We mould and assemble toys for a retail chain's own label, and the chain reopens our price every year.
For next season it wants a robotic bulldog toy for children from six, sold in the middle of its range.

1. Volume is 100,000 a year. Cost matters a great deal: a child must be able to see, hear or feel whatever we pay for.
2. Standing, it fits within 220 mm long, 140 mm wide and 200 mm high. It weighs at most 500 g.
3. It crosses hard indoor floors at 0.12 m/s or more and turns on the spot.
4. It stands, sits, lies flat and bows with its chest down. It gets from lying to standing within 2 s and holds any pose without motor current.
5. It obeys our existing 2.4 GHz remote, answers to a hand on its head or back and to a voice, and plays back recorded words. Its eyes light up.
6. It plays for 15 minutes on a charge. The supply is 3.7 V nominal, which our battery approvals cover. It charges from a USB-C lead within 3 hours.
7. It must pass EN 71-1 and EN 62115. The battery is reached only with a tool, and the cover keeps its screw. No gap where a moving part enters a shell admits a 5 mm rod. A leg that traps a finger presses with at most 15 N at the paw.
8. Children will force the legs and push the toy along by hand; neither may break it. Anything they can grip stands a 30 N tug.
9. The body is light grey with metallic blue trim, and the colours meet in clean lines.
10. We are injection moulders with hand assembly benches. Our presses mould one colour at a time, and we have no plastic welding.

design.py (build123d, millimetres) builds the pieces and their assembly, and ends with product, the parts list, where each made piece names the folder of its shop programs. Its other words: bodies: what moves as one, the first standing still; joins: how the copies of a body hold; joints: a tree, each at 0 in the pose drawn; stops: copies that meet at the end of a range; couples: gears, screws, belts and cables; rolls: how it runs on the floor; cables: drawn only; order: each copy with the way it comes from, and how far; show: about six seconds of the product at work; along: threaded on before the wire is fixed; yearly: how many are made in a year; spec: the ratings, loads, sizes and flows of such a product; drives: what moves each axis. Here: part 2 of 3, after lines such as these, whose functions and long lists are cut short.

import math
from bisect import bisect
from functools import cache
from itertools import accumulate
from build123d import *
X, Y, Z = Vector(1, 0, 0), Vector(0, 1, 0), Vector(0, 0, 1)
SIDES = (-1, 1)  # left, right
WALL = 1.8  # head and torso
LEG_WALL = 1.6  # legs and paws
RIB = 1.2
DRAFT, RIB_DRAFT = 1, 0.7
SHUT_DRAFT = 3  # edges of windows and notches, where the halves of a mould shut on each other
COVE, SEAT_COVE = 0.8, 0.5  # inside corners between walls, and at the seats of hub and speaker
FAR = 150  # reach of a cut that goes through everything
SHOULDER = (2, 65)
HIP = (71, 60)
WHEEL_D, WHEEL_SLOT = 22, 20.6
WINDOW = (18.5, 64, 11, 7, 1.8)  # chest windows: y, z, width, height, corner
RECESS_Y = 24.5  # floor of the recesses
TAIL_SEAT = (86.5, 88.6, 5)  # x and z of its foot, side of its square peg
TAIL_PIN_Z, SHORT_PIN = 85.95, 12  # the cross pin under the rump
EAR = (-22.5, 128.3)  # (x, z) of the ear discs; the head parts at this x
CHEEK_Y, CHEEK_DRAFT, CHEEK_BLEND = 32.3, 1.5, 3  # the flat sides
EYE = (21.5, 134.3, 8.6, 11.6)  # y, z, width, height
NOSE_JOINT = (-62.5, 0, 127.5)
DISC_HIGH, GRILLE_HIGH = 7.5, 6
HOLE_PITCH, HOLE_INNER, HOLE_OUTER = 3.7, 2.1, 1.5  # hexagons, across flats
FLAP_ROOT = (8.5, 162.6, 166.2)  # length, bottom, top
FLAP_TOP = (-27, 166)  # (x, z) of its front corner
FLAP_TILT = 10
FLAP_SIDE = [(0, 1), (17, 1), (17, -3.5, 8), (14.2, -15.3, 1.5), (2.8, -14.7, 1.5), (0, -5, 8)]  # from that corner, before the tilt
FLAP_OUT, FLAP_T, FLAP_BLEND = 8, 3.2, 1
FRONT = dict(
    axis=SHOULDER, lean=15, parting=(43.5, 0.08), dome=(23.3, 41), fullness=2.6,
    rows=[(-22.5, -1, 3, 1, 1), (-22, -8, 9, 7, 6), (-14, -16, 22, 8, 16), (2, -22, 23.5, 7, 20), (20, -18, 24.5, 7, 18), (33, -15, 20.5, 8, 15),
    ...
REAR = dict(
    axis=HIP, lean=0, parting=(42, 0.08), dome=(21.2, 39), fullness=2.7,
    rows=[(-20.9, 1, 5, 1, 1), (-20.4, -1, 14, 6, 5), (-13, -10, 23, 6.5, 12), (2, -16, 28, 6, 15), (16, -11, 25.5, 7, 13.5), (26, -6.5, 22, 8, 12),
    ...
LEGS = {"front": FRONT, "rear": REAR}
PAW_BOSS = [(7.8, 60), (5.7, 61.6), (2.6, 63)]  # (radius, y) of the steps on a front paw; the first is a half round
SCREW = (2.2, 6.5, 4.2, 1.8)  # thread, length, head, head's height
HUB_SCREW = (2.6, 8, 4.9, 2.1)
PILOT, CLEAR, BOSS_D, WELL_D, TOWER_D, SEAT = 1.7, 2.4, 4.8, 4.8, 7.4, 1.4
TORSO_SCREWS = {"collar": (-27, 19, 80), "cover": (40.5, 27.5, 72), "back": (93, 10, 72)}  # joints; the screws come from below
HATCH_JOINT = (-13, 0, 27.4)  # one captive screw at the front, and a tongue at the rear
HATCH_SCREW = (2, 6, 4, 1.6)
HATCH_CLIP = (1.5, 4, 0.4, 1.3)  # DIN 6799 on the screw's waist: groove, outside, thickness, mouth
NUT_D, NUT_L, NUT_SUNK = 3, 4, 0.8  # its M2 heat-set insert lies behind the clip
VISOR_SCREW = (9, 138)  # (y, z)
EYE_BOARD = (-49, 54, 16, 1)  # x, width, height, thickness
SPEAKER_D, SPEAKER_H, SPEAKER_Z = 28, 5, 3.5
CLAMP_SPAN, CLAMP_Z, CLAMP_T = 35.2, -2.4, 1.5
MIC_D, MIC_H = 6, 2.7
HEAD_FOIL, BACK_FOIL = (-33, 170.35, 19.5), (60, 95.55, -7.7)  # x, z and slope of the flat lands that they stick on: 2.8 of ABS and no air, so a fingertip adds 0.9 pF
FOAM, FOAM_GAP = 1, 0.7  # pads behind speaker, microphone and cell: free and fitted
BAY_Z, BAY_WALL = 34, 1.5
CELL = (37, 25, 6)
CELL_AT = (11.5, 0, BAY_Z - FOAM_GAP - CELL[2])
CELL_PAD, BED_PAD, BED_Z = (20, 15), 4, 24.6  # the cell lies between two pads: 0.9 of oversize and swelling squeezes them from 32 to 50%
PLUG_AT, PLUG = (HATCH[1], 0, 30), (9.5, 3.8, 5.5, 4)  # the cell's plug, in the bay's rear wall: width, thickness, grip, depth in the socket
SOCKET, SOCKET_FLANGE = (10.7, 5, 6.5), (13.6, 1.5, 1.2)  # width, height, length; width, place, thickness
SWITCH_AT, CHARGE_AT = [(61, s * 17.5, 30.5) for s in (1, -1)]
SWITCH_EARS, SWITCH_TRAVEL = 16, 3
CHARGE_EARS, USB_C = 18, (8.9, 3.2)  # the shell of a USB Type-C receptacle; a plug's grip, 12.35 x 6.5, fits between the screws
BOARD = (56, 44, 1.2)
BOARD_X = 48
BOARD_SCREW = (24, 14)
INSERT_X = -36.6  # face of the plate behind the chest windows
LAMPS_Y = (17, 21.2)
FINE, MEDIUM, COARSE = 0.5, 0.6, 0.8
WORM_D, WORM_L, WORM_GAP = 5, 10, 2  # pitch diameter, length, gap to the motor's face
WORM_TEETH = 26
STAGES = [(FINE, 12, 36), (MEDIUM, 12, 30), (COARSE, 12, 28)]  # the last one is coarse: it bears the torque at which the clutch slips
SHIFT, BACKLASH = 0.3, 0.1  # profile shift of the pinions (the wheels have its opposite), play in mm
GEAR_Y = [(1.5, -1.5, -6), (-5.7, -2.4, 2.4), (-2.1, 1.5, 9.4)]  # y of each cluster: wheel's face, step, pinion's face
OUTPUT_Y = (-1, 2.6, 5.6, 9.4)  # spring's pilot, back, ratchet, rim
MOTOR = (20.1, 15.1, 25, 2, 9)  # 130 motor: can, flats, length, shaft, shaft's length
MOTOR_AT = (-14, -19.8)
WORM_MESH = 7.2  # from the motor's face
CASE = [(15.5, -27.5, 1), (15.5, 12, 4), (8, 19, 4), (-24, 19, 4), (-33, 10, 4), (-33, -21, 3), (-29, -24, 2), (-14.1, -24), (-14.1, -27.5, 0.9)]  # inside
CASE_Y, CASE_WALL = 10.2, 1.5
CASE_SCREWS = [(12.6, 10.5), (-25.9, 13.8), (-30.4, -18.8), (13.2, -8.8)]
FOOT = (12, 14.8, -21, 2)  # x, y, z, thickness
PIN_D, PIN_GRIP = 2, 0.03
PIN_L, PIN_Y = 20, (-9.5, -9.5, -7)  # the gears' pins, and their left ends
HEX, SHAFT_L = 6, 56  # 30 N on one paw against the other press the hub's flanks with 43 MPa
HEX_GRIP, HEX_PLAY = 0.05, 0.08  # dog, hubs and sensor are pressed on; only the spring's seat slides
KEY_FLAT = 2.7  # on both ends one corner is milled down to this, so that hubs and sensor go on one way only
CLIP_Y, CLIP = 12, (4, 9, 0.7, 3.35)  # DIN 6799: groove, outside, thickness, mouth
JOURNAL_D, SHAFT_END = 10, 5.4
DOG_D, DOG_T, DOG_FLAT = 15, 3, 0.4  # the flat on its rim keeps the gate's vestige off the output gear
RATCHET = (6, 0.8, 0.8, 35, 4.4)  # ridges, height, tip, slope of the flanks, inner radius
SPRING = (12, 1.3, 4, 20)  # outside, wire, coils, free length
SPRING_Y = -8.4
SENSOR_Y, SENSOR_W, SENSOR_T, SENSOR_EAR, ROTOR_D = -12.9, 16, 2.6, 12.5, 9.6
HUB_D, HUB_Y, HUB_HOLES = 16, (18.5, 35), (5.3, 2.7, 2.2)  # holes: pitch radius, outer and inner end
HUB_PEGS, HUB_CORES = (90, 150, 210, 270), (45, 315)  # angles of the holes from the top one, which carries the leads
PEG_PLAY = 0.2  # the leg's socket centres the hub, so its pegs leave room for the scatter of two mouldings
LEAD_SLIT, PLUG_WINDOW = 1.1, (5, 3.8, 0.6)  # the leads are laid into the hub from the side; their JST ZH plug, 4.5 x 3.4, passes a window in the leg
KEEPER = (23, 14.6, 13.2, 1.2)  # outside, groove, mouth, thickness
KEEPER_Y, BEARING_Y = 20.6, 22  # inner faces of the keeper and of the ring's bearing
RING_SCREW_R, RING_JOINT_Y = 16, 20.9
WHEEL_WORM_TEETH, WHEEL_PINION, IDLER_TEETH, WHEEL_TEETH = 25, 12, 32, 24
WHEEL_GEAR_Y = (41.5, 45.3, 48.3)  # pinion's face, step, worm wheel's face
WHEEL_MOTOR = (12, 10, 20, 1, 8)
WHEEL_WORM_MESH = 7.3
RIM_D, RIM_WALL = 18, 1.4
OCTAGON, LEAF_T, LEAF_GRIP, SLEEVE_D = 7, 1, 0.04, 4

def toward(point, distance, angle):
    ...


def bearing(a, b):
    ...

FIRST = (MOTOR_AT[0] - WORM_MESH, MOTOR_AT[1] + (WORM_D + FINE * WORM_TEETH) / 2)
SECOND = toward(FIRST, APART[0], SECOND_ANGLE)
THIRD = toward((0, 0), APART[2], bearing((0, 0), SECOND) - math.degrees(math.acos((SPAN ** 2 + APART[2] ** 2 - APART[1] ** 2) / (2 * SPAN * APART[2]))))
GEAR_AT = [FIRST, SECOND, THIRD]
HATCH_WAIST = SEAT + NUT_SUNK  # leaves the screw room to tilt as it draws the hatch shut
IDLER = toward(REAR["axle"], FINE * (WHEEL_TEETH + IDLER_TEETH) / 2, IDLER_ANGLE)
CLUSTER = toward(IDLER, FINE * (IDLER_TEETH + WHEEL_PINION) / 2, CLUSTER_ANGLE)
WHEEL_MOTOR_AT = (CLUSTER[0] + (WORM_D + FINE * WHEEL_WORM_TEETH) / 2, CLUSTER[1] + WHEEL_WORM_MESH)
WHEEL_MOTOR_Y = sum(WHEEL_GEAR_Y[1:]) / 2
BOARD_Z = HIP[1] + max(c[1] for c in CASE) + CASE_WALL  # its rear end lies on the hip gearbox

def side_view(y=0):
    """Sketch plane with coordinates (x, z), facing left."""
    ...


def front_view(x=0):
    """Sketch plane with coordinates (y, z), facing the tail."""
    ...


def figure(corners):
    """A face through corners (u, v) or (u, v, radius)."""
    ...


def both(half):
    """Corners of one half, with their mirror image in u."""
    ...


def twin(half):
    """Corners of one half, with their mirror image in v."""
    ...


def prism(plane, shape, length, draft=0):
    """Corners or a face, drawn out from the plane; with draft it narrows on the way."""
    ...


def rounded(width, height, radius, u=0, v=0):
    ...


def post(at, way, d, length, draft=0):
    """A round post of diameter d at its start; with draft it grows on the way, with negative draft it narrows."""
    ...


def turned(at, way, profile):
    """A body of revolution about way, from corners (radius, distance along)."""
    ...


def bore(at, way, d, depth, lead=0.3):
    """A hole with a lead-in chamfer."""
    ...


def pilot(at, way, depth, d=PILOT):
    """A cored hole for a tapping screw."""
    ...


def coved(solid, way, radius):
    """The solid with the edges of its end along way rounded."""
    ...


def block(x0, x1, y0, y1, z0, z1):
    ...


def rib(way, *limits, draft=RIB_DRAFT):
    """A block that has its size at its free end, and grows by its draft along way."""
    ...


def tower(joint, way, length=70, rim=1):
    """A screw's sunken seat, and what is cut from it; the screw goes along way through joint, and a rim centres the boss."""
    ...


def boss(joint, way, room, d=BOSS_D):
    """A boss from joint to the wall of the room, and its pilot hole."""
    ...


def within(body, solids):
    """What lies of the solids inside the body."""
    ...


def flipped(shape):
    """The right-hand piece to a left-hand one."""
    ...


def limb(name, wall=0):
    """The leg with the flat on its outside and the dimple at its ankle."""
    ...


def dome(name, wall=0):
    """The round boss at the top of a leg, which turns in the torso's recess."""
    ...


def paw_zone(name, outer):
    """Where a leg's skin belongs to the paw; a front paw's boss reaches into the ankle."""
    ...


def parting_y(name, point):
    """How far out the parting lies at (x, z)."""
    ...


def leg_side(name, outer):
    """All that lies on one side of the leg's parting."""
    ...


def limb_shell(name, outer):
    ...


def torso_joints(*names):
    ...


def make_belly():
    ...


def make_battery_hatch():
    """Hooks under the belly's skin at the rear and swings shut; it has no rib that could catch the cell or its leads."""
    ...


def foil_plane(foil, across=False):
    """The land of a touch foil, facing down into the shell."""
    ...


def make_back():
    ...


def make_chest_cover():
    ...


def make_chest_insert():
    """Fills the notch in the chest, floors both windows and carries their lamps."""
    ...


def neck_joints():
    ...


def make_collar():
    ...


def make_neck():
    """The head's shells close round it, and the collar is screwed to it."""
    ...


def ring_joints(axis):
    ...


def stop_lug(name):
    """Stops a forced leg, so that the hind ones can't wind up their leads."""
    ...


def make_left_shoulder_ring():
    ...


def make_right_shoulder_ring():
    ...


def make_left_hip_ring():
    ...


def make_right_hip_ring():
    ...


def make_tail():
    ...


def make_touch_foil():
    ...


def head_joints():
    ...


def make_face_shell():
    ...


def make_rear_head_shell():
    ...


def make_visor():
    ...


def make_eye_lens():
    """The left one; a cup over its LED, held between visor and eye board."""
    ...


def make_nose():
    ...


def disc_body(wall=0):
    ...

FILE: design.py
def grille_holes():
    """Nineteen hexagons; the middle seven are the larger."""
    with BuildSketch() as holes:
        for i in range(-2, 3):
            for j in range(max(-2, -2 - i), min(2, 2 - i) + 1):
                with Locations((HOLE_PITCH * (i + j / 2), HOLE_PITCH * j * math.sqrt(3) / 2)):
                    RegularPolygon((HOLE_INNER if max(abs(i), abs(j), abs(i + j)) < 2 else HOLE_OUTER) / 2, 6, major_radius=False, rotation=30)
    return holes.sketch


def make_ear_disc():
    joints = [(s * CLAMP_SPAN / 2, 0, CLAMP_Z) for s in SIDES]
    r = SPEAKER_D / 2
    with BuildPart() as disc:
        add(disc_body() - disc_body(1.5))
        seat = turned((0, 0, 0), Z, [(r - 1.1, 8), (r - 1.1, SPEAKER_Z), (r + 0.1, SPEAKER_Z), (r + 0.2, -1.6), (r + 0.5, -1.9), (r + 1.4, -1.9), (r + 1.5, 8)])  # for a 28 mm speaker
        room = disc_body(0.7) + post((0, 0, 0), -Z, 41, 4)
        add(within(room, [seat]))
        fillet(disc.edges(Select.NEW), SEAT_COVE)
        add(within(room, [post(joint, Z, BOSS_D - 0.1, 10, RIB_DRAFT) for joint in joints]))
        add([pilot(joint, Z, 6) for joint in joints], mode=Mode.SUBTRACT)
        extrude(grille_holes(), DISC_HIGH, mode=Mode.SUBTRACT)
    return disc.part


def make_ear_clamp():
    """Holds a disc to the cheek, and the speaker or microphone in the disc."""
    with BuildPart() as clamp:
        with BuildSketch(Plane.XY.offset(CLAMP_Z)):
            SlotOverall(CLAMP_SPAN + 10, 8)
        extrude(amount=-CLAMP_T)
        add(post((0, 0, CLAMP_Z), Z, 7.6, SPEAKER_Z - SPEAKER_H - FOAM_GAP - CLAMP_Z, -2))
        Cylinder(2.2, 10, mode=Mode.SUBTRACT)
        with GridLocations(CLAMP_SPAN, 0, 2, 1):
            Cylinder(CLEAR / 2, 10, mode=Mode.SUBTRACT)
    return clamp.part


def make_microphone_boot():
    """Takes the speaker's place in the right ear."""
    r, m = SPEAKER_D / 2, MIC_D / 2 - 0.1
    with BuildPart() as boot:
        with BuildSketch(Plane.XZ):
            Polygon((m, 0), (m, -MIC_H), (m - 1, -MIC_H), (m - 1, -SPEAKER_H), (m + 1.3, -SPEAKER_H), (m + 1.5, -1.4), (r, -1.4), (r, 0), align=None)
        revolve()
    return boot.part


def flap_frame():
    """At the left flap's front corner: X along its fold, Y up, Z outward."""
    tilt = math.radians(FLAP_TILT)
    return Plane((FLAP_TOP[0], -CHEEK_Y, FLAP_TOP[1]), (math.cos(tilt), 0, -math.sin(tilt)), -Y)


def flap_fold(inset):
    """The fold's body, inset from its outside."""
    frame = flap_frame()
    profile = [(-inset, -3 * bool(inset)), (-inset - 1.2 + 0.15 * inset, FLAP_OUT - inset, 5 - inset), (-25, FLAP_OUT - inset + 0.3), (-25, -3 * bool(inset))]
    return prism(Plane(frame.origin - frame.x_dir * 5, frame.y_dir, frame.x_dir), profile, 26)


@cache
def make_left_ear_flap():
    length, bottom, top = FLAP_ROOT
    inside = WALL - CHEEK_Y + 0.15
    with BuildPart() as flap:
        add(flap_fold(0))
        add(prism(flap_frame(), FLAP_SIDE, FLAP_OUT + 1, 2), mode=Mode.INTERSECT)
        outside = flap.faces().filter_by(lambda face: face.normal_at().Y < -0.1).edges()
        sides = flap.faces().filter_by(lambda face: abs(face.normal_at().Y) < 0.1).edges()
        fillet([edge for edge in outside if edge in sides], FLAP_BLEND)
        add(flap_fold(FLAP_T), mode=Mode.SUBTRACT)
        root = [(-CHEEK_Y - 2.4, bottom - 0.05), (-CHEEK_Y - 2.4, top - 0.1), (inside, top), (inside, top + 1.8), (inside + WALL, top + 1.8), (inside + WALL, bottom + 0.05)]  # hooks behind the cheek
        add(prism(front_view(EAR[0] - length), root, 2 * length) & prism(side_view(-CHEEK_Y - 3), rounded(length + 0.1, 20, 0, EAR[0], top), -8, DRAFT))
    return flap.part


def make_right_ear_flap():
    return flipped(make_left_ear_flap())


def make_eye_board():
    _, width, height, thickness = EYE_BOARD
    with BuildPart() as board:
        with BuildSketch():
            RectangleRounded(width, height, 2)
            with Locations([(s * VISOR_SCREW[0], VISOR_SCREW[1] - EYE[1]) for s in SIDES]):
                Circle(CLEAR / 2, mode=Mode.SUBTRACT)
        extrude(amount=thickness)
    return board.part


def make_main_board():
    with BuildPart() as board:
        with BuildSketch():
            RectangleRounded(*BOARD[:2], 2)
            with Locations([(BOARD_SCREW[0] - BOARD_X, s * BOARD_SCREW[1]) for s in SIDES]):
                Circle(CLEAR / 2, mode=Mode.SUBTRACT)
        extrude(amount=BOARD[2])
    return board.part


# ---------------------------------------------------------------- legs: the left ones, about their axis

def left(point, y):
    return Vector(point[0], -y, point[1])


def leg_pins(name):
    """Steel pins of a leg: place, y of the inner end, length, y of the inner and the outer shoulder."""
    leg = LEGS[name]
    if name == "front":
        return [(leg["axle"], leg["wheel_y"] - 7, 14, *leg["forks"])]
    return [(leg["axle"], 38.6, 16, *leg["forks"]), (IDLER, 38.6, 16, *leg["forks"]), (CLUSTER, 38.6, SHORT_PIN, leg["forks"][0], WHEEL_GEAR_Y[2] + 0.2)]


def fork(name, outer):
    """Bosses for the pins and for the paw's peg, on a rib that leads into the ankle."""
    leg = LEGS[name]
    way, y = -Y if outer else Y, leg["forks"][outer]
    with BuildPart() as web:
        add([post(left(at, y), way, BOSS_D, 12, RIB_DRAFT) for at in (leg["axle"], leg["peg"])])
        for end in (leg["peg"], leg["anchor"]):
            span = left(end, y) - left(leg["axle"], y)
            add(prism(Plane(left(end, y) - span / 2, span, way), rounded(span.length, RIB + 0.1, 0), 12, -RIB_DRAFT))
        add(paw_zone(name, outer) - limb(name, LEG_WALL + 0.2), mode=Mode.SUBTRACT)
    return [web.part, *(post(left(at, ends[outer]), way, BOSS_D, 15, RIB_DRAFT) for at, _, _, *ends in leg_pins(name)[1:])]


def pin_holes(name, outer):
    """The pins are pressed into the inner shell and slip into the outer; the paw's peg has a hole in each."""
    leg, way = LEGS[name], -Y if outer else Y
    holes = [bore(left(at, ends[outer]), way, PIN_D + (0.1 if outer else -PIN_GRIP), start + length + 0.2 - ends[1] if outer else ends[0] - start) for at, start, length, *ends in leg_pins(name)]
    return holes + [post(left(leg["peg"], leg["forks"][outer]), way, 2.2, 9, DRAFT)]


def wheel_room(name):
    leg = LEGS[name]
    inner, outer = leg["forks"]
    side, r, gear = leg["wheel_y"] - leg["wheel_w"] / 2 - 0.6, WHEEL_D / 2 + 0.55, FINE * (WHEEL_TEETH / 2 + 2)
    steps = [(0, side)] if name == "front" else [(0, inner), (gear, inner), (gear + 0.1, side)]
    (x, z), middle = leg["axle"], parting_y(name, leg["axle"])
    slot = [rib(way, x - WHEEL_SLOT / 2, x + WHEEL_SLOT / 2, -end, -middle, z - r - 1, z, draft=SHUT_DRAFT) for way, end in ((-Y, side), (Y, outer))]
    return turned(left((x, z), 0), -Y, [*steps, (r, side), (r + 0.15, middle), (r, outer), (0, outer)]).fuse(*slot)


def motor_cradle(outer):
    """Ribs round the wheel motor's can, with a stop at each end."""
    (x, z), (width, flats, length, *_) = WHEEL_MOTOR_AT, WHEEL_MOTOR
    way, near, far = (-Y, WHEEL_MOTOR_Y + 0.3, 60) if outer else (Y, WHEEL_MOTOR_Y - 2.3, 34)
    ribs = [rib(way, x - width / 2 - 1.5, x + width / 2 + 1.5, -near, -far, z + up, z + up + RIB) for up in (2, 9)]
    stops = [rib(way, x - 4, x + 5, -WHEEL_MOTOR_Y - (2.8 if outer else -2.8), -far, level, level + RIB) for level in (z - RIB - 0.03, z + length + 0.1)[:1 + outer]]
    return [web - prism(Plane((x, -WHEEL_MOTOR_Y, z)), can_face(width + 0.1, flats + 0.1), length) for web in ribs] + stops


def leg_joints(name):
    return [left(at, parting_y(name, at) - 1.1) for at in LEGS[name]["screws"]]


def hub_holes(*angles):
    """Places of holes through a hub, across and up; at 0 lies the top one."""
    return [toward((0, 0), HUB_HOLES[0], 90 + angle) for angle in angles]


def hub_socket(grow=0):
    return post((0, -HUB_Y[1] - grow, 0), Y, HUB_D - 0.25 + 2 * grow, HUB_Y[1] - RECESS_Y + grow, 0.6)


@cache
def outer_leg(name):
    bosses = [boss(joint, -Y, limb(name, LEG_WALL)) for joint in leg_joints(name)]
    with BuildPart() as shell:
        add(limb_shell(name, True) - paw_zone(name, True))
        add(within(limb(name, LEG_WALL / 2), [solid for solid, _ in bosses] + fork(name, True) + (motor_cradle(True) if name == "rear" else [])))
        add([wheel_room(name), *pin_holes(name, True), *(hole for _, holes in bosses for hole in holes)], mode=Mode.SUBTRACT)
    return shell.part


@cache
def inner_leg(name):
    towers = [tower(joint, -Y, 18) for joint in leg_joints(name)]
    floor = HUB_Y[1] + LEG_WALL
    with BuildPart() as shell:
        add(limb_shell(name, False) - paw_zone(name, False))
        add(dome(name) - dome(name, LEG_WALL) - limb(name, LEG_WALL / 2))
        roots = shell.edges(Select.NEW)  # inside a hind leg's boss the root is blunt and runs out, so only its outside is rounded
        fillet(roots if name == "front" else roots.filter_by(lambda edge: dome(name).shell().distance_to(edge @ 0.5) < 0.01), COVE)
        add(stop_lug(name))
        add(post((0, -floor - 1.4, 0), Y, HUB_D + 3.2, floor + 1.4 - RECESS_Y - 0.3, -DRAFT))
        fillet(shell.edges(Select.NEW).filter_by(lambda edge: edge.is_closed).sort_by(Axis.Y)[-1], COVE)
        add(within(limb(name, LEG_WALL / 2), [solid for solid, _ in towers] + fork(name, False) + (motor_cradle(False) if name == "rear" else [])))
        add([coved(hub_socket(), -Y, SEAT_COVE), coved(post((0, -floor, 0), -Y, HUB_D - 1, 4, DRAFT), Y, COVE)], mode=Mode.SUBTRACT)
        add([post(left(at, HUB_Y[1]), Y, HUB_HOLES[1] - PEG_PLAY, 2, -2) for at in hub_holes(*HUB_PEGS)])  # four uneven pegs key and clock the hub
        add(post((0, -30, 0), -Y, HUB_SCREW[0] + 0.3, 10), mode=Mode.SUBTRACT)
        if name == "rear":
            add(prism(side_view(-30), rounded(*PLUG_WINDOW, 0, HUB_HOLES[0] - 0.2), 10), mode=Mode.SUBTRACT)
        add([wheel_room(name), *pin_holes(name, False), *(hole for _, holes in towers for hole in holes)], mode=Mode.SUBTRACT)
    return shell.part


def paw_joint(name):
    at = LEGS[name]["paw_screw"]
    return left(at, parting_y(name, at) + 0.3)


def paw_boss(wall=0):
    """The stepped round on a front paw."""
    (lip, lip_y), *steps = PAW_BOSS
    axle, start = FRONT["axle"], FRONT["forks"][1] + 0.5 - wall
    step = lambda r, y0, y1: turned(left(axle, 0), -Y, [(0, y0), (r - wall - 0.05, y0), (r - wall - 0.2, y1 - wall - 0.6), (r - wall - 0.8, y1 - wall), (0, y1 - wall)])
    half = step(lip, start, lip_y) & block(-FAR, FAR, 0, -FAR, -FAR, axle[1] - 0.5 - wall)
    return half.solid().fuse(*(step(r, 56, y) for r, y in steps[:1 if wall else 2]))


@cache
def paw(name, outer):
    leg, joint, way = LEGS[name], paw_joint(name), -Y if outer else Y
    fitting, holes = boss(joint, -Y, limb(name, LEG_WALL)) if outer else tower(joint, -Y, 15, rim=0)
    with BuildPart() as cap:
        add(limb_shell(name, outer) & paw_zone(name, outer))
        if outer and name == "front":
            add(paw_boss() - limb(name, LEG_WALL / 2))
            add(paw_boss(LEG_WALL), mode=Mode.SUBTRACT)
        elif name == "front":  # the screw's well runs out toward the toe
            holes.append(rib(Y, joint.X - 10, joint.X, joint.Y + 3.5, -30, joint.Z - WELL_D / 2 + 0.2, joint.Z + WELL_D / 2 - 0.2))
        add(within(limb(name, LEG_WALL / 2), [fitting if outer else fitting - (leg_side(name, True) - limb(name, LEG_WALL + 0.1)), post(left(leg["peg"], leg["forks"][outer]) + way * 0.2, way, 2.1, 12, DRAFT)]))
        add([wheel_room(name), *holes], mode=Mode.SUBTRACT)
    return cap.part


def make_left_front_outer_leg():
    return outer_leg("front")


def make_left_front_inner_leg():
    return inner_leg("front")


def make_left_rear_outer_leg():
    return outer_leg("rear")


def make_left_rear_inner_leg():
    return inner_leg("rear")


def make_left_front_outer_paw():
    return paw("front", True)


def make_left_front_inner_paw():
    return paw("front", False)


def make_left_rear_outer_paw():
    return paw("rear", True)


def make_left_rear_inner_paw():
    return paw("rear", False)


def make_right_front_outer_leg():
    return flipped(outer_leg("front"))


def make_right_front_inner_leg():
    return flipped(inner_leg("front"))


def make_right_rear_outer_leg():
    return flipped(outer_leg("rear"))


def make_right_rear_inner_leg():
    return flipped(inner_leg("rear"))


def make_right_front_outer_paw():
    return flipped(paw("front", True))


def make_right_front_inner_paw():
    return flipped(paw("front", False))


def make_right_rear_outer_paw():
    return flipped(paw("rear", True))


def make_right_rear_inner_paw():
    return flipped(paw("rear", False))


def hex_bore(z0, z1, fit=-HEX_GRIP, keyed=False, draft=0):
    """Goes onto the shaft's hexagon; a keyed one has its corner on +X filled."""
    with BuildSketch() as hexagon:
        RegularPolygon((HEX + fit) / 2, 6, major_radius=False)
        if keyed:
            with Locations((KEY_FLAT + fit / 2 + HEX / 2, 0)):
                Rectangle(HEX, HEX, mode=Mode.SUBTRACT)
    return prism(Plane.XY.offset(z0), hexagon.face(), z1 - z0, draft)


def lead_slit(length):
    return rib(Z, HUB_HOLES[0] + 0.4, HUB_D + 10, -LEAD_SLIT / 2, LEAD_SLIT / 2, 0, length)


def make_leg_hub():
    """Pressed on until the shaft's end meets its floor; X points up in the dog."""
    length, depth = HUB_Y[1] - HUB_Y[0], SHAFT_L / 2 - HUB_Y[0]
    with BuildPart() as hub:
        add(post((0, 0, 0), Z, HUB_D, length, -0.6))
        chamfer(hub.edges().filter_by(GeomType.CIRCLE), 0.5)
        add(hex_bore(0, depth, HEX_GRIP, keyed=True, draft=0.55), mode=Mode.SUBTRACT)  # free at its mouth, 0.13 tight at its floor
        with BuildSketch(Plane.XY.offset(KEEPER_Y - HUB_Y[0] - 0.05)):
            Circle(HUB_D)
            Circle(KEEPER[1] / 2, mode=Mode.SUBTRACT)
        extrude(amount=KEEPER[3] + 0.2, mode=Mode.SUBTRACT)
        add([post((0, 0, 0), Z, HEX + 0.7, 0.6, -40), pilot((0, 0, length), -Z, length - depth + 0.5, 0.8 * HUB_SCREW[0])], mode=Mode.SUBTRACT)
        add([turned((up, across, 0), Z, [(0, 0), (HUB_HOLES[2] / 2, 0), (HUB_HOLES[1] / 2, length), (0, length)]) for across, up in hub_holes(0, *HUB_PEGS, *HUB_CORES)], mode=Mode.SUBTRACT)
        add(lead_slit(length), mode=Mode.SUBTRACT)
    return hub.part


def make_leg_keeper():
    """Springs into the hub's groove behind the ring, and takes a pull on the leg."""
    outside, groove, mouth, thickness = KEEPER
    with BuildPart() as keeper:
        with BuildSketch():
            Circle(outside / 2)
            Circle(groove / 2 + 0.05, mode=Mode.SUBTRACT)
            add(figure(twin([(0, mouth / 2), (3.8, mouth / 2), (outside / 2, mouth / 2 + 0.4)])), mode=Mode.SUBTRACT)
            with Locations((outside / 2, 0)):
                Rectangle(outside / 2, outside, mode=Mode.SUBTRACT)
        extrude(amount=thickness)
    return keeper.part


# ---------------------------------------------------------------- gears and wheels

def gear_face(module, teeth, shift=0):
    """Involute teeth of 20 degrees, one of them on +X."""
    pitch, angle = module * teeth / 2, math.radians(20)
    base, root, tip = pitch * math.cos(angle), pitch - module * (1.25 - shift), pitch + module * (1 + shift)
    involute = lambda a: math.tan(a) - a
    half = lambda r: math.degrees((module * (math.pi / 2 + 2 * shift * math.tan(angle)) - BACKLASH / 2) / (2 * pitch) + involute(angle) - involute(math.acos(min(base / r, 1))))
    radii, edges = (root, (max(root, base) + tip) / 2, tip), []
    for k in range(teeth):
        rise, fall, following = ([toward((0, 0), r, 360 * n / teeth + way * half(r)) for r in radii] for n, way in ((k, -1), (k, 1), (k + 1, -1)))
        edges += [Edge.make_three_point_arc(*rise), Edge.make_line(rise[2], fall[2]), Edge.make_three_point_arc(*fall[::-1]), Edge.make_line(fall[0], following[0])]
    return Face(Wire(edges))


def cluster(wheel, pinion, step, length):
    """A wheel with its pinion, running free on a 2 mm pin."""
    with BuildPart() as gear:
        extrude(gear_face(*wheel), step)
        extrude(gear_face(*pinion, SHIFT), length)
        add(bore((0, 0, 0), Z, PIN_D + 0.15, length), mode=Mode.SUBTRACT)
    return gear.part


def cluster_sizes(k):
    face, step, end = GEAR_Y[k]
    return abs(step - face), abs(end - face)


def make_worm_gear():
    return cluster((FINE, WORM_TEETH), STAGES[0][:2], *cluster_sizes(0))


def make_second_gear():
    return cluster((STAGES[0][0], STAGES[0][2], -SHIFT), STAGES[1][:2], *cluster_sizes(1))


def make_third_gear():
    return cluster((STAGES[1][0], STAGES[1][2], -SHIFT), STAGES[2][:2], *cluster_sizes(2))


def make_wheel_worm_gear():
    end, step, face = WHEEL_GEAR_Y
    return cluster((FINE, WHEEL_WORM_TEETH), (FINE, WHEEL_PINION), face - step, face - end)


def make_idler_gear():
    length = REAR["forks"][1] - 0.2 - WHEEL_GEAR_Y[0]
    with BuildPart() as gear:
        extrude(gear_face(FINE, IDLER_TEETH, -SHIFT), 3.3)
        add(post((0, 0, 0), Z, 4.6, length, -0.6))
        add(bore((0, 0, 0), Z, PIN_D + 0.15, length), mode=Mode.SUBTRACT)
    return gear.part


def ratchet(z, play=0):
    """Radial ridges with sloping flanks, hanging from z; with play, the grooves that they seat in by their flanks."""
    ridges, high, tip, slope, inner = RATCHET
    half = lambda depth: tip / 2 + (high - depth) / math.tan(math.radians(slope))
    ridge = prism(front_view(inner - play), both([(half(0), z), (half(high + play), z - high - play)]), DOG_D / 2 - 0.2 - inner + 2 * play)
    return [ridge.rotate(Axis.Z, 360 * k / ridges) for k in range(ridges)]


def make_output_gear():
    """Turns and slides on the shaft's corners: under overload it climbs the dog's ridges, against the spring. Z is the product's Y."""
    end, back, face, rim = OUTPUT_Y
    with BuildPart() as gear:
        extrude(Plane.XY.offset(back) * gear_face(STAGES[2][0], STAGES[2][2], -SHIFT), rim - back)
        add(post((0, 0, back), -Z, SPRING[0] - 2 * SPRING[1] - 0.2, back - end, -DRAFT))
        add([post((0, 0, face), Z, DOG_D + 0.6, rim, DRAFT), *ratchet(face, 0.1), bore((0, 0, face), -Z, HEX / math.cos(math.pi / 6) + 0.12, face - end)], mode=Mode.SUBTRACT)
    return gear.part


def make_clutch_dog():
    """Drives the shaft and is its right-hand journal; the clip takes the spring's thrust."""
    face = OUTPUT_Y[2]
    back = face + DOG_T
    with BuildPart() as dog:
        add([post((0, 0, face), Z, DOG_D, DOG_T), post((0, 0, back), Z, JOURNAL_D + 2, CASE_Y - 0.2 - back), post((0, 0, back), Z, JOURNAL_D, CLIP_Y - back), *ratchet(face)])
        chamfer(dog.faces().sort_by(Axis.Z)[-1].edges(), 0.3)
        add([hex_bore(0, CLIP_Y), post((0, 0, face), Z, HEX + 1.3, 0.7, -45)], mode=Mode.SUBTRACT)
        add(block(-DOG_D, DOG_D, DOG_D / 2 - DOG_FLAT, DOG_D, face, back), mode=Mode.SUBTRACT)
    return dog.part


def make_spring_seat():
    with BuildPart() as seat:
        with BuildSketch(Plane.XZ):
            r, pilot = JOURNAL_D / 2, SPRING[0] / 2 - SPRING[1] - 0.1
            Polygon((0, -CLIP_Y), (r - 0.3, -CLIP_Y), (r, 0.3 - CLIP_Y), (r, 0.2 - CASE_Y), (r + 1, 0.2 - CASE_Y), (r + 1, SPRING_Y), (pilot, SPRING_Y), (pilot - 0.2, SPRING_Y + 2), (0, SPRING_Y + 2), align=None)
        revolve()
        add(hex_bore(-CLIP_Y, 0, HEX_PLAY), mode=Mode.SUBTRACT)
    return seat.part


def make_clutch_spring():
    with BuildPart() as spring:
        with BuildSketch():
            Circle(SPRING[0] / 2)
            Circle(SPRING[0] / 2 - SPRING[1], mode=Mode.SUBTRACT)
        extrude(amount=OUTPUT_Y[1] - SPRING_Y)
    return spring.part


def make_cross_shaft():
    r, end, g0, g1 = CLIP[0] / 2, SHAFT_L / 2, CLIP_Y, CLIP_Y + CLIP[2] + 0.05  # grooves for DIN 6799 clips
    half = [(HEX, g0), (r, g0), (r, g1), (HEX, g1), (HEX, end - HEX + SHAFT_END / 2), (SHAFT_END / 2, end), (0, end)]
    with BuildPart() as shaft:
        with BuildSketch():
            RegularPolygon(HEX / 2, 6, major_radius=False)
        extrude(amount=end, both=True)
        add(turned((0, 0, 0), Z, twin(half[::-1])), mode=Mode.INTERSECT)
        add([block(KEY_FLAT, HEX, -HEX, HEX, s * (g0 + g1) / 2, s * SHAFT_L) for s in SIDES], mode=Mode.SUBTRACT)
    return shaft.part


def worm(mesh, shaft):
    """Single start, right-handed, pressed on its motor's knurled shaft; a groove lies on +X at the mesh."""
    lead, outside, root = math.pi * FINE, WORM_D / 2 + FINE, WORM_D / 2 - 1.25 * FINE
    width = lambda r: lead / 4 + 0.4 * BACKLASH + (r - WORM_D / 2) * math.tan(math.radians(20))
    groove = Plane.XZ * figure([(root, -width(root)), (outside + 0.1, -width(outside + 0.1)), (outside + 0.1, width(outside + 0.1)), (root, width(root))])
    turn = Solid.sweep(groove, Edge.make_helix(lead, lead, WORM_D / 2), is_frenet=True)
    with BuildPart() as screw:
        add(post((0, 0, WORM_GAP), Z, 2 * outside, WORM_L).rotate(Axis.Z, 90))
        for k in range(math.floor((WORM_GAP - mesh) / lead - 0.5), math.ceil((WORM_GAP + WORM_L - mesh) / lead + 0.5)):
            add(Pos(0, 0, mesh + k * lead) * turn, mode=Mode.SUBTRACT, clean=False)
        add(bore((0, 0, WORM_GAP), Z, 0.985 * shaft, min(WORM_L, 7 * shaft)), mode=Mode.SUBTRACT, clean=False)
    return screw.part


def make_leg_worm():
    return worm(WORM_MESH, MOTOR[3])


def make_wheel_worm():
    return worm(WHEEL_WORM_MESH, WHEEL_MOTOR[3])


def make_front_wheel():
    r, w, hub = WHEEL_D / 2, FRONT["wheel_w"] / 2, (FRONT["forks"][1] - FRONT["forks"][0]) / 2 - 0.2
    half = [(r - 0.3, w, 1.6), (r - 2.6, w), (r - 2.8, 0.9), (2.6, 0.9), (2.4, hub), (PIN_D / 2 + 0.35, hub), (PIN_D / 2 + 0.08, hub - 0.3)]
    with BuildPart() as wheel:
        with BuildSketch(Plane.XZ):
            add(figure([(r, 0), *twin(half)]))
        revolve()
    return wheel.part


def rim(grow=0):
    """The tyre's seat: a bead with two flats keeps it on and turns it."""
    r, w = RIM_D / 2 + grow, REAR["wheel_w"] / 2
    with BuildPart() as seat:
        with BuildSketch(Plane.XZ):
            Polygon(*twin([(0, w), (r, w), (r, 0.8), (r + 0.7, 0.7)]), align=None)
        revolve()
        Box(2 * r + 0.1, 4 * r, 2 * w, mode=Mode.INTERSECT)
    return seat.part

def make_wheel_gear():
    """Runs on the axle and carries the wheel on its sleeve; Z is outward from the tyre's middle."""
    w, y = REAR["wheel_w"] / 2, REAR["wheel_y"]
    inner, outer = WHEEL_GEAR_Y[0] - y, REAR["forks"][1] - 0.2 - y
    with BuildPart() as gear:
        extrude(Plane.XY.offset(inner) * gear_face(FINE, WHEEL_TEETH, SHIFT), -w - 0.1 - inner)
        with BuildSketch(Plane.XY.offset(-w - 0.1)):
            RegularPolygon(OCTAGON / 2, 8, major_radius=False, rotation=22.5)
        extrude(amount=w)
        chamfer(gear.faces().sort_by(Axis.Z)[-1].edges(), 0.3)
        add(post((0, 0, -0.1), Z, SLEEVE_D, outer + 0.1, -0.5))
        add(bore((0, 0, inner), Z, PIN_D + 0.15, outer - inner), mode=Mode.SUBTRACT)
    return gear.part


def make_rear_wheel():
    """A rim with two spokes in its outer half, and the clutch's two leaves across its inner half."""
    r, w = RIM_D / 2 - RIM_WALL, REAR["wheel_w"] / 2
    face, outer = OCTAGON / 2 - LEAF_GRIP, REAR["forks"][1] - 0.2 - REAR["wheel_y"]
    with BuildPart() as wheel:
        add(rim())
        Cylinder(r, 2 * w, mode=Mode.SUBTRACT)
        with BuildSketch():
            with GridLocations(2 * face + LEAF_T, 0, 2, 1):
                Rectangle(LEAF_T, RIM_D)
            Circle(r + 0.5, mode=Mode.INTERSECT)
        extrude(amount=-w)
        with BuildSketch():
            Rectangle(2.4, 2 * r + 1)
        extrude(amount=w)
        add(post((0, 0, 0), Z, SLEEVE_D + 2.3, outer, -DRAFT))
        add(bore((0, 0, 0), Z, SLEEVE_D + 0.1, outer, 0.2), mode=Mode.SUBTRACT)
    return wheel.part


def make_tyre():
    """Stretched over the rim."""
    w = REAR["wheel_w"] / 2
    with BuildPart() as tyre:
        with BuildSketch(Plane.XZ):
            add(figure(twin([(WHEEL_D / 2, w, 1.6), (RIM_D / 2 - 1, w)])))
        revolve()
        add(rim(-0.2), mode=Mode.SUBTRACT)
    return tyre.part


# ---------------------------------------------------------------- leg gearbox, about its output axis

def case_body(side, grow=0):
    """One half's hollow, or with grow its outside."""
    outline = figure(CASE)
    body = prism(side_view(), Face(outline.outer_wire().offset_2d(grow)) if grow else outline, -side * (CASE_Y + grow), 0.5)
    return coved(body, Y * side, CASE_WALL / 2 + grow)


def case_half(side):
    way, x, z = Y * side, *MOTOR_AT
    _, flats, length, *_ = MOTOR
    shoulders = [(max if side > 0 else min)(face, end) + 0.2 * side for face, _, end in GEAR_Y]
    fittings = [tower((u, 0, v), -Y, CASE_Y + 1, rim=0) if side > 0 else boss((u, -0.01, v), -Y, case_body(-1), 6.4) for u, v in CASE_SCREWS]
    ring_posts = [Vector(0, side * RING_JOINT_Y, up * RING_SCREW_R) for up in (-1, 1)]
    with BuildPart() as case:
        add(case_body(side, CASE_WALL) - case_body(side))
        ribs = [rib(way, u0, u1, 0, side * (CASE_Y + 1), v0, v1) for u0, u1, v0, v1 in (  # they hold the motor's can
            (x + 2, x + 8, z + flats / 2 + 0.1, z + flats / 2 + 0.1 + RIB), (x + 20, x + length, z + flats / 2 + 0.1, z + flats / 2 + 0.1 + RIB), (x + length + 0.1, x + length + 0.1 + RIB, z - 9, z - 3.5))]
        pins = [post((u, y, v), way, BOSS_D, 15, RIB_DRAFT) for (u, v), y in zip(GEAR_AT, shoulders)]
        add(within(case_body(side, CASE_WALL / 2), [solid for solid, _ in fittings] + ribs + pins))
        add([post(p, -way, BOSS_D, RING_JOINT_Y - CASE_Y - 0.5, RIB_DRAFT) for p in ring_posts])
        u, y, v, thick = FOOT  # a slotted foot
        add(rib(-way, u - 3.7, u + 3.7, side * (CASE_Y + 0.5), side * (y + 3), v + 0.05, v + thick - 0.05))
        add(prism(Plane.XY.offset(v - 1), [(u + a * (CLEAR / 2 + b / 50), side * (y - CLEAR / 2 + b)) for a, b in ((-1, 0), (1, 0), (1, 5), (-1, 5))], thick + 2), mode=Mode.SUBTRACT)
        if side < 0:  # seat and screw boss of the angle sensor
            add([post((-SENSOR_EAR, -CASE_Y - 0.5, 0), out, BOSS_D, high, -RIB_DRAFT) for out, high in ((Y, 3.2), (-Y, -SENSOR_Y - CASE_Y - 0.5))])
            add(pilot((-SENSOR_EAR, SENSOR_Y, 0), Y, 5.4), mode=Mode.SUBTRACT)
            add([block(-2, 2, -CASE_Y - 1, SENSOR_Y, up * (SENSOR_W / 2 - 1.4), up * SENSOR_W / 2) for up in (-1, 1)])
        else:  # the last pin's seat reaches through the wall
            add(post((THIRD[0], CASE_Y + 0.5, THIRD[1]), Y, BOSS_D, PIN_Y[2] + PIN_L + RIB - CASE_Y - 0.4, -RIB_DRAFT))
        for (u, v), y, start in zip(GEAR_AT, shoulders, PIN_Y):
            add(bore((u, y, v), way, PIN_D + 0.08, start + PIN_L + 0.1 - y) if side > 0 else bore((u, y, v), way, PIN_D - PIN_GRIP, y - start), mode=Mode.SUBTRACT)
        add([bore(way * CASE_Y, way, JOURNAL_D + 0.2, 3), *(pilot(p, -way, 9) for p in ring_posts), *(hole for _, holes in fittings for hole in holes)], mode=Mode.SUBTRACT)
        add(motor_lead_slot(side), mode=Mode.SUBTRACT)
    return case.part


def motor_lead_slot(side):
    return rib(-Y * side, CASE[0][0] - 1, CASE[0][0] + 3, 0, side * (MOTOR[0] / 3 + 1), MOTOR_AT[1] - 1.5, MOTOR_AT[1] + 1.5, draft=SHUT_DRAFT)


def make_left_gearbox_half():
    return case_half(-1)


def make_right_gearbox_half():
    return case_half(1)


# ---------------------------------------------------------------- bought parts

def can_face(width, flats):
    with BuildSketch() as can:
        Circle(width / 2)
        Rectangle(width + 1, flats, mode=Mode.INTERSECT)
    return can.face()


def motor_can(width, flats, length, shaft, _):
    with BuildPart() as can:
        extrude(can_face(width, flats), -length)
        fillet(can.faces().sort_by(Axis.Z)[-1].edges(), 0.6)
        add([post((0, 0, 0), Z, 0.3 * width, 0.08 * width), post((0, 0, -length), -Z, 0.3 * width, 0.07 * width)])
        with Locations([(s * width / 3, 0, -length) for s in SIDES]):  # terminals; the 100 nF across them isn't drawn
            Box(0.4, width / 10, width / 3.4)
        Cylinder(shaft / 2 + 0.02, 6, mode=Mode.SUBTRACT)
    return can.part


def motor_shaft(_, __, ___, shaft, length):
    # Its straight knurl is drawn smooth
    with BuildPart() as part:
        add(post((0, 0, -2.8), Z, shaft, length + 2.8))
        chamfer(part.edges().group_by(Axis.Z)[-1], 0.15)
    return part.part


def make_leg_motor():
    return motor_can(*MOTOR)


def make_leg_motor_shaft():
    return motor_shaft(*MOTOR)


def make_wheel_motor():
    return motor_can(*WHEEL_MOTOR)


def make_wheel_motor_shaft():
    return motor_shaft(*WHEEL_MOTOR)


def make_angle_sensor():
    with BuildPart() as sensor:
        with BuildSketch():
            RectangleRounded(SENSOR_W, SENSOR_W, 3)
            Circle(ROTOR_D / 2 + 0.05, mode=Mode.SUBTRACT)
        extrude(amount=SENSOR_T)
        with BuildSketch():
            with Locations((1.2 - SENSOR_EAR, 0)):
                SlotCenterToCenter(2.4, 5.6)
            with Locations((-SENSOR_EAR, 0)):
                Circle(CLEAR / 2, mode=Mode.SUBTRACT)
        extrude(amount=1.6)
        with Locations([(SENSOR_W / 2 + 0.5, 2.5 * k, SENSOR_T / 2) for k in (-1, 0, 1)]):
            Box(2, 0.8, 0.3)
    return sensor.part


def make_angle_sensor_rotor():
    with BuildPart() as rotor:
        add(post((0, 0, 0), Z, ROTOR_D, SENSOR_T))
        add(hex_bore(0, SENSOR_T, keyed=True), mode=Mode.SUBTRACT)
    return rotor.part


def screw(d, length, head_d, head_h, point):
    with BuildPart() as part:
        with BuildSketch(Plane.XZ):
            Polygon((0, -length), (d / 2 - point / 2, -length), (d / 2, point - length), (d / 2, 0), (head_d / 2, 0), (head_d / 2, 0.55 * head_h), (head_d / 3, head_h), (0, head_h), align=None)
        revolve()
        with BuildSketch(Plane.XY.offset(head_h)):
            Rectangle(head_d / 2, 0.5)
            Rectangle(0.5, head_d / 2)
        extrude(amount=-head_h / 2, mode=Mode.SUBTRACT)
    return part.part


def make_screw():
    return screw(*SCREW, 0.8 * SCREW[0])


def make_hub_screw():
    return screw(*HUB_SCREW, 0.8 * HUB_SCREW[0])


def make_switch_screw():
    return screw(2, 3, 4, 1.6, 0.3)


def make_hatch_screw():
    """Captive: its waist turns in the hatch and takes the clip."""
    with BuildPart() as captive:
        add(screw(*HATCH_SCREW, 0.3))
        with BuildSketch():
            Circle(HATCH_SCREW[0])
            Circle(HATCH_CLIP[0] / 2, mode=Mode.SUBTRACT)
        extrude(amount=-HATCH_WAIST, mode=Mode.SUBTRACT)
    return captive.part


def make_hatch_nut():
    with BuildPart() as nut:
        add(post((0, 0, 0), -Z, NUT_D, NUT_L))
        add(post((0, 0, 0), -Z, 2, NUT_L), mode=Mode.SUBTRACT)
    return nut.part


def make_foam_ring():
    with BuildPart() as ring:
        with BuildSketch():
            Circle(4)
            Circle(2.2, mode=Mode.SUBTRACT)
        extrude(amount=FOAM)
    return ring.part


def foam_pad(thickness):
    with BuildPart() as pad:
        Box(*CELL_PAD, thickness, align=(Align.CENTER, Align.CENTER, Align.MAX))
    return pad.part


def make_cell_pad():
    return foam_pad(FOAM)


def make_hatch_pad():
    return foam_pad(BED_PAD)


def steel_pin(length):
    with BuildPart() as pin:
        add(post((0, 0, 0), Z, PIN_D, length))
        chamfer(pin.edges().filter_by(GeomType.CIRCLE), 0.2)
    return pin.part


def e_clip(groove, outside, thickness, mouth):
    with BuildPart() as clip:
        with BuildSketch():
            Circle(outside / 2)
            Circle(groove / 2, mode=Mode.SUBTRACT)
            Polygon(*twin([(outside, 0.6 * mouth), (0, mouth / 2)]), align=None, mode=Mode.SUBTRACT)
        extrude(amount=thickness)
    return clip.part


def make_clip():
    return e_clip(*CLIP)


def make_hatch_clip():
    return e_clip(*HATCH_CLIP)


def make_speaker():
    r = SPEAKER_D / 2
    with BuildPart() as speaker:
        with BuildSketch(Plane.XZ):
            Polygon((0, -1), (4.8, -1.8), (r - 2, -0.6), (r - 2, 0), (r, 0), (r, -1.1), (r - 2.3, -1.1), (11, -3.1), (6.8, -3.1), (6.8, -SPEAKER_H), (0, -SPEAKER_H), align=None)
        revolve()
        with Locations((0, -9, -3.3)):  # solder pads
            Box(5, 3, 0.6)
    return speaker.part


def make_microphone():
    with BuildPart() as microphone:
        add(post((0, 0, 0), -Z, MIC_D, MIC_H))
        add([post((s * 1.1, 0, -MIC_H), -Z, 1.3, 0.2) for s in SIDES])
    return microphone.part


def make_lamp():
    with BuildPart() as lamp:
        add([post((0, 0, 0), Z, 3.8, 1), post((0, 0, 1), Z, 3, 4.2)])
        fillet(lamp.faces().sort_by(Axis.Z)[-1].edges(), 1.3)
        add([post((0, s * 1.27, 0), -Z, 0.5, 1.5) for s in SIDES])
    return lamp.part


def make_cell():
    with BuildPart() as cell:
        Box(*CELL, align=(Align.CENTER, Align.CENTER, Align.MIN))
        fillet(cell.edges().filter_by(Axis.X), 1.8)
    return cell.part


def make_battery_socket():
    (width, height, length), (flange, place, thick) = SOCKET, SOCKET_FLANGE
    with BuildPart() as socket:
        add([prism(front_view(), rounded(width, height, 0), length), prism(front_view(place), rounded(flange, height, 0), thick)])
        add(prism(front_view(), rounded(*PLUG[:2], 0), PLUG[3]), mode=Mode.SUBTRACT)
    return socket.part


def make_battery_plug():
    """With the cell lifted out, a finger has 11 mm on each side of its grip."""
    width, thick, grip, depth = PLUG
    with BuildPart() as plug:
        add(prism(front_view(-grip), rounded(width + 0.04, thick + 0.04, 0), grip + depth))
        add(prism(front_view(-grip), rounded(width + 1.2, thick, 0), 1.2))
    return plug.part


def make_charging_socket():
    width, thick = USB_C
    with BuildPart() as socket:
        add([prism(Plane.XY, rounded(CHARGE_EARS + 4, 6, 1), 1.2), prism(Plane.XY, rounded(11, 6, 1), 6.5), prism(Plane.XY, rounded(width, thick, 1.3), -BAY_WALL)])
        add([prism(Plane.XY.offset(-BAY_WALL), rounded(width - 0.56, thick - 0.64, 1), 6.2), *(post((s * CHARGE_EARS / 2, 0, 0), Z, 2, 2) for s in SIDES)], mode=Mode.SUBTRACT)
        add([block(-3.3, 3.3, -0.35, 0.35, -0.5, 5), *(block(2 * s - 0.6, 2 * s + 0.6, -0.2, 0.2, 6.5, 8) for s in SIDES)])
    return socket.part


def make_switch():
    with BuildPart() as switch:
        add([block(-10, 10, -3, 3, 0, 1.2), block(-6, 6, -3, 3, 0, 5.5), *(block(4 * k - 0.6, 4 * k + 0.6, -0.2, 0.2, 5.5, 8) for k in (-1, 0, 1))])
        add([block(-1.5 - SWITCH_TRAVEL / 2, 1.5 + SWITCH_TRAVEL / 2, -1.55, 1.55, 0, 3), *(post((s * SWITCH_EARS / 2, 0, 0), Z, 2, 2) for s in SIDES)], mode=Mode.SUBTRACT)
    return switch.part


def make_switch_slider():
    with BuildPart() as slider:
        add(block(-1.5, 1.5, -1.5, 1.5, -4.5, 2.95))
    return slider.part


# ---------------------------------------------------------------- places

def seated(at, way, x=None):
    """Puts a piece's origin at a point and its Z along way."""
    return Plane(origin=Vector(at), x_dir=x, z_dir=way).location


def driven(joint, way, seat=SEAT):
    """Place of a screw that goes along way through a joint."""
    return seated(Vector(joint) - way * seat, -way)


def spun(point, y, way, angle=0):
    """On an axis along Y through (x, z), with the piece's X at an angle in the side view."""
    dx, dz = toward((0, 0), 1, angle)
    return seated((point[0], y, point[1]), way, (dx, 0, dz))


def meshing(at, teeth, angle, other_at, other_teeth):
    """The angle at which a gear at other_at meshes with the one at `at`."""
    line = bearing(at, other_at)
    return line + 180 - (180 - (line - angle) * teeth) / other_teeth


def worm_place(motor, way, wheel_at, teeth, angle):
    """A worm on its motor, turned to mesh with its wheel, and how many turns it makes for one of the wheel about +Y."""
    off = Vector(wheel_at[0], motor.Y, wheel_at[1]) - motor
    facing = (off - way * off.dot(way)).normalized()
    sense = round(Y.cross(-facing).dot(way))
    ahead = (angle - bearing((0, 0), (-facing.X, -facing.Z))) * teeth % 360
    return seated(motor, way, facing) * Rot(0, 0, sense * ahead), -sense * teeth


def shifted(point, axis):
    return point[0] + axis[0], point[1] + axis[1]


def on_axis(axis):
    return Pos(axis[0], 0, axis[1])


def sided(point, side):
    """A point of a left-hand piece, on either side."""
    return Vector(point[0], -side * point[1], point[2])


AXES = (SHOULDER, HIP)
THIRD_TURN = meshing((0, 0), STAGES[2][2], 0, THIRD, STAGES[2][1])
SECOND_TURN = meshing(THIRD, STAGES[1][2], THIRD_TURN, SECOND, STAGES[1][1])
FIRST_TURN = meshing(SECOND, STAGES[0][2], SECOND_TURN, FIRST, STAGES[0][1])
IDLER_TURN = meshing(REAR["axle"], WHEEL_TEETH, 0, IDLER, IDLER_TEETH)
CLUSTER_TURN = meshing(IDLER, IDLER_TEETH, IDLER_TURN, CLUSTER, WHEEL_PINION)
LEG_MOTOR = Vector(MOTOR_AT[0], 0, MOTOR_AT[1])
LEG_WORM, LEG_WORM_RATIO = worm_place(LEG_MOTOR, -X, FIRST, WORM_TEETH, FIRST_TURN)
WHEEL_MOTORS = [Vector(WHEEL_MOTOR_AT[0], s * WHEEL_MOTOR_Y, WHEEL_MOTOR_AT[1]) for s in SIDES]
WHEEL_WORMS = [worm_place(at, -Z, CLUSTER, WHEEL_WORM_TEETH, CLUSTER_TURN) for at in WHEEL_MOTORS]
EARS = [spun(EAR, s * CHEEK_Y, Y * s) for s in SIDES]
FOILS = [foil_plane(HEAD_FOIL, across=True), foil_plane(BACK_FOIL)]
EYE_BOARD_PLACE = seated((EYE_BOARD[0] + EYE_BOARD[3], 0, EYE[1]), -X, -Y)

# Tapping screws by where they go, in the order of their copies
SCREWS = {}
for box, axis in zip(("front", "rear"), AXES):
    SCREWS[f"{box} gearbox"] = [on_axis(axis) * driven((u, 0, v), -Y) for u, v in CASE_SCREWS]
    SCREWS[f"{box} sensor"] = [on_axis(axis) * driven((-SENSOR_EAR, SENSOR_Y, 0), Y, 1.6)]
    SCREWS[f"{box} feet"] = [on_axis(axis) * driven((FOOT[0], s * FOOT[1], FOOT[2]), -Z, FOOT[3]) for s in SIDES]
    for hand, s in zip(("left", "right"), SIDES):
        SCREWS[f"{hand} {box} ring"] = [driven(sided(joint, s), -Y * s) for joint in ring_joints(axis)]
        SCREWS[f"{hand} {box} leg"] = [on_axis(axis) * driven(sided(tuple(joint), s), Y * s) for joint in leg_joints(box)]
        SCREWS[f"{hand} {box} paw"] = [on_axis(axis) * driven(sided(tuple(paw_joint(box)), s), Y * s)]
for hand, ear in zip(("left", "right"), EARS):
    SCREWS[f"{hand} ear"] = [ear * driven((s * CLAMP_SPAN / 2, 0, CLAMP_Z), Z, CLAMP_T) for s in SIDES]
for shell in TORSO_SCREWS:
    SCREWS[shell] = [driven(joint, Z) for joint in torso_joints(shell)]
SCREWS["head"] = [driven(joint, -X) for joint in head_joints()]
SCREWS["neck"] = [driven(joint, Z) for joint in neck_joints()]
SCREWS["nose"] = [driven(NOSE_JOINT, -X)]
SCREWS["eye board"] = [driven((EYE_BOARD[0], s * VISOR_SCREW[0], VISOR_SCREW[1]), -X, EYE_BOARD[3]) for s in SIDES]
SCREWS["main board"] = [driven((BOARD_SCREW[0], s * BOARD_SCREW[1], BOARD_Z), -Z, BOARD[2]) for s in SIDES]


def pin_places(name, index):
    at, start, *_ = leg_pins(name)[index]
    return [on_axis(LEGS[name]["axis"]) * spun(at, s * start, Y * s) for s in SIDES]


def copies(piece, places):
    return [place * piece for place in places]


if __name__ == "__main__":
    boxes = front, rear = [on_axis(axis) for axis in AXES]
    clusters = [[box * spun(at, face, Y if end > face else -Y, turn) for box in boxes] for at, (face, _, end), turn in zip(GEAR_AT, GEAR_Y, (FIRST_TURN, SECOND_TURN, THIRD_TURN))]
    along_shaft = lambda y, way=Y: [box * spun((0, 0), y, way, 90) for box in boxes]  # the key flat is on top
    rear_wheels = [rear * spun(REAR["axle"], s * REAR["wheel_y"], Y * s) for s in SIDES]
    wheel_worms = [rear * place for place, _ in WHEEL_WORMS]
    eye_to_eye = Pos(0, 0, 2 * EYE[1]) * Rot(180, 0, 0)
    assembly = Compound(children=[
        make_belly(),  # Belly-1
        make_back(),  # Back-1
        make_chest_cover(),  # Chest cover-1
        make_chest_insert(),  # Chest insert-1
        *copies(make_lamp(), [seated((INSERT_X + 2.4, s * y, WINDOW[1]), -X, Y) for s in SIDES for y in LAMPS_Y]),  # Chest lamp
        make_collar(),  # Collar-1
        make_neck(),  # Neck-1
        make_left_shoulder_ring(),  # Left shoulder ring-1
        make_right_shoulder_ring(),  # Right shoulder ring-1
        make_left_hip_ring(),  # Left hip ring-1
        make_right_hip_ring(),  # Right hip ring-1
        make_tail(),  # Tail-1
        make_battery_hatch(),  # Battery hatch-1
        seated(Vector(HATCH_JOINT) + Z * NUT_SUNK, -Z) * make_hatch_nut(),  # Hatch nut-1
        driven(HATCH_JOINT, Z) * make_hatch_screw(),  # Hatch screw-1
        Pos(Vector(HATCH_JOINT) + Z * 0.05) * make_hatch_clip(),  # Hatch clip-1
        Pos(CELL_AT[0], 0, BED_Z + BED_PAD) * make_hatch_pad(),  # Hatch pad-1
        Pos(CELL_AT) * make_cell(),  # Cell-1
        Pos(CELL_AT[0], 0, BAY_Z) * make_cell_pad(),  # Cell pad-1
        Pos(PLUG_AT) * make_battery_socket(),  # Battery socket-1
        Pos(PLUG_AT) * make_battery_plug(),  # Battery plug-1
        Pos(SWITCH_AT) * make_switch(),  # Power switch-1
        Pos(SWITCH_AT) * Pos(-SWITCH_TRAVEL / 2, 0, 0) * make_switch_slider(),  # Power switch slider-1
        *copies(make_switch_screw(), [driven(Vector(SWITCH_AT) + X * s * SWITCH_EARS / 2, Z, BAY_WALL) for s in SIDES]),  # Switch screw
        Pos(CHARGE_AT) * make_charging_socket(),  # Charging socket-1
        *copies(make_switch_screw(), [driven(Vector(CHARGE_AT) + X * s * CHARGE_EARS / 2, Z, BAY_WALL) for s in SIDES]),  # Socket screw
        Pos(BOARD_X, 0, BOARD_Z) * make_main_board(),  # Main board-1
        *copies(make_touch_foil(), [plane.location for plane in FOILS]),  # Touch foil
        make_face_shell(),  # Face shell-1
        make_rear_head_shell(),  # Rear head shell-1
        make_visor(),  # Visor-1
        *copies(make_eye_lens(), [Location(), eye_to_eye]),  # Eye lens
        EYE_BOARD_PLACE * make_eye_board(),  # Eye board-1
        make_nose(),  # Nose-1
        *copies(make_ear_disc(), EARS),  # Ear disc
        *copies(make_ear_clamp(), EARS),  # Ear clamp
        *copies(make_foam_ring(), [ear * Pos(0, 0, SPEAKER_Z - SPEAKER_H - FOAM_GAP) for ear in EARS]),  # Foam ring
        make_left_ear_flap(),  # Left ear flap-1
        make_right_ear_flap(),  # Right ear flap-1
        EARS[0] * Pos(0, 0, SPEAKER_Z) * make_speaker(),  # Speaker-1
        EARS[1] * Pos(0, 0, SPEAKER_Z) * make_microphone_boot(),  # Microphone boot-1
        EARS[1] * Pos(0, 0, SPEAKER_Z) * make_microphone(),  # Microphone-1
        *copies(make_left_gearbox_half(), boxes),  # Left gearbox half
        *copies(make_right_gearbox_half(), boxes),  # Right gearbox half
        *copies(make_leg_motor(), [box * seated(LEG_MOTOR, -X, Y) for box in boxes]),  # Leg motor
        *copies(make_leg_motor_shaft(), [box * LEG_WORM for box in boxes]),  # Leg motor shaft
        *copies(make_leg_worm(), [box * LEG_WORM for box in boxes]),  # Leg worm
        *copies(make_worm_gear(), clusters[0]),  # Worm gear
        *copies(make_second_gear(), clusters[1]),  # Second gear
        *copies(make_third_gear(), clusters[2]),  # Third gear
        *copies(steel_pin(PIN_L), [box * spun(at, y, Y) for box in boxes for at, y in zip(GEAR_AT, PIN_Y)]),  # Gear pin
        *copies(make_cross_shaft(), along_shaft(0)),  # Cross shaft
        *copies(make_output_gear(), along_shaft(0)),  # Output gear
        *copies(make_clutch_dog(), along_shaft(0)),  # Clutch dog
        *copies(make_clutch_spring(), along_shaft(SPRING_Y)),  # Clutch spring
        *copies(make_spring_seat(), along_shaft(0)),  # Spring seat
        *copies(make_clip(), [box * spun((0, 0), s * CLIP_Y, Y * s) for box in boxes for s in SIDES]),  # Shaft clip
        *copies(make_angle_sensor(), [box * spun((0, 0), SENSOR_Y, -Y) for box in boxes]),  # Angle sensor
        *copies(make_angle_sensor_rotor(), along_shaft(SENSOR_Y, -Y)),  # Angle sensor rotor
        *copies(make_leg_hub(), [box * spun((0, 0), s * HUB_Y[0], Y * s, 90) for box in boxes for s in SIDES]),  # Leg hub
        *copies(make_leg_keeper(), [box * spun((0, 0), s * KEEPER_Y, Y * s, mouth) for box, mouth in zip(boxes, (180, 0)) for s in SIDES]),  # Leg keeper
        *copies(make_hub_screw(), [box * driven((0, s * HUB_Y[1], 0), -Y * s, LEG_WALL) for box in boxes for s in SIDES]),  # Hub screw
        front * make_left_front_outer_leg(),  # Left front outer leg-1
        front * make_left_front_inner_leg(),  # Left front inner leg-1
        front * make_left_front_outer_paw(),  # Left front outer paw-1
        front * make_left_front_inner_paw(),  # Left front inner paw-1
        front * make_right_front_outer_leg(),  # Right front outer leg-1
        front * make_right_front_inner_leg(),  # Right front inner leg-1
        front * make_right_front_outer_paw(),  # Right front outer paw-1
        front * make_right_front_inner_paw(),  # Right front inner paw-1
        rear * make_left_rear_outer_leg(),  # Left rear outer leg-1
        rear * make_left_rear_inner_leg(),  # Left rear inner leg-1
        rear * make_left_rear_outer_paw(),  # Left rear outer paw-1
        rear * make_left_rear_inner_paw(),  # Left rear inner paw-1
        rear * make_right_rear_outer_leg(),  # Right rear outer leg-1
        rear * make_right_rear_inner_leg(),  # Right rear inner leg-1
        rear * make_right_rear_outer_paw(),  # Right rear outer paw-1
        rear * make_right_rear_inner_paw(),  # Right rear inner paw-1
        *copies(make_front_wheel(), [front * spun(FRONT["axle"], s * FRONT["wheel_y"], Y * s) for s in SIDES]),  # Front wheel
        *copies(steel_pin(leg_pins("front")[0][2]), pin_places("front", 0)),  # Front axle
        *copies(make_wheel_gear(), rear_wheels),  # Wheel gear
        *copies(make_rear_wheel(), rear_wheels),  # Rear wheel
        *copies(make_tyre(), rear_wheels),  # Tyre
        *copies(steel_pin(leg_pins("rear")[0][2]), pin_places("rear", 0) + pin_places("rear", 1)),  # Rear pin
        *copies(steel_pin(SHORT_PIN), [*pin_places("rear", 2), seated((TAIL_SEAT[0], -SHORT_PIN / 2, TAIL_PIN_Z), Y)]),  # Short pin
        *copies(make_idler_gear(), [rear * spun(IDLER, s * WHEEL_GEAR_Y[0], Y * s, IDLER_TURN) for s in SIDES]),  # Idler gear
        *copies(make_wheel_worm_gear(), [rear * spun(CLUSTER, s * WHEEL_GEAR_Y[2], -Y * s, CLUSTER_TURN) for s in SIDES]),  # Wheel worm gear
        *copies(make_wheel_motor(), [rear * seated(at, -Z, X) for at in WHEEL_MOTORS]),  # Wheel motor
        *copies(make_wheel_motor_shaft(), wheel_worms),  # Wheel motor shaft
        *copies(make_wheel_worm(), wheel_worms),  # Wheel worm
        *copies(make_screw(), [place for places in SCREWS.values() for place in places]),  # Screw
    ])


# ---------------------------------------------------------------- the product

GREY, BLUE, BLACK, WHITE = "#c9c8c6 plastic", "#5a83bd paint", "#141414 plastic", "#f2f0e8 plastic"
HANDS = ("left", "right")


def made(material, finish, *names):
    return {name: {"folder": name.lower().replace(" ", "_"), "material": material, "finish": finish} for name in names}


def bought(name, material, finish, grams, **more):
    return {"bought": name, "material": material, "finish": finish, "grams": grams, **more}


def limb_names(part):
    return [f"{hand} {pair} {face} {part}" for hand in ("Left", "Right") for pair in LEGS for face in ("outer", "inner")]


def screws(*groups):
    every = [group for group, places in SCREWS.items() for _ in places]
    return [f"Screw-{k + 1}" for k, group in enumerate(every) if group in groups]
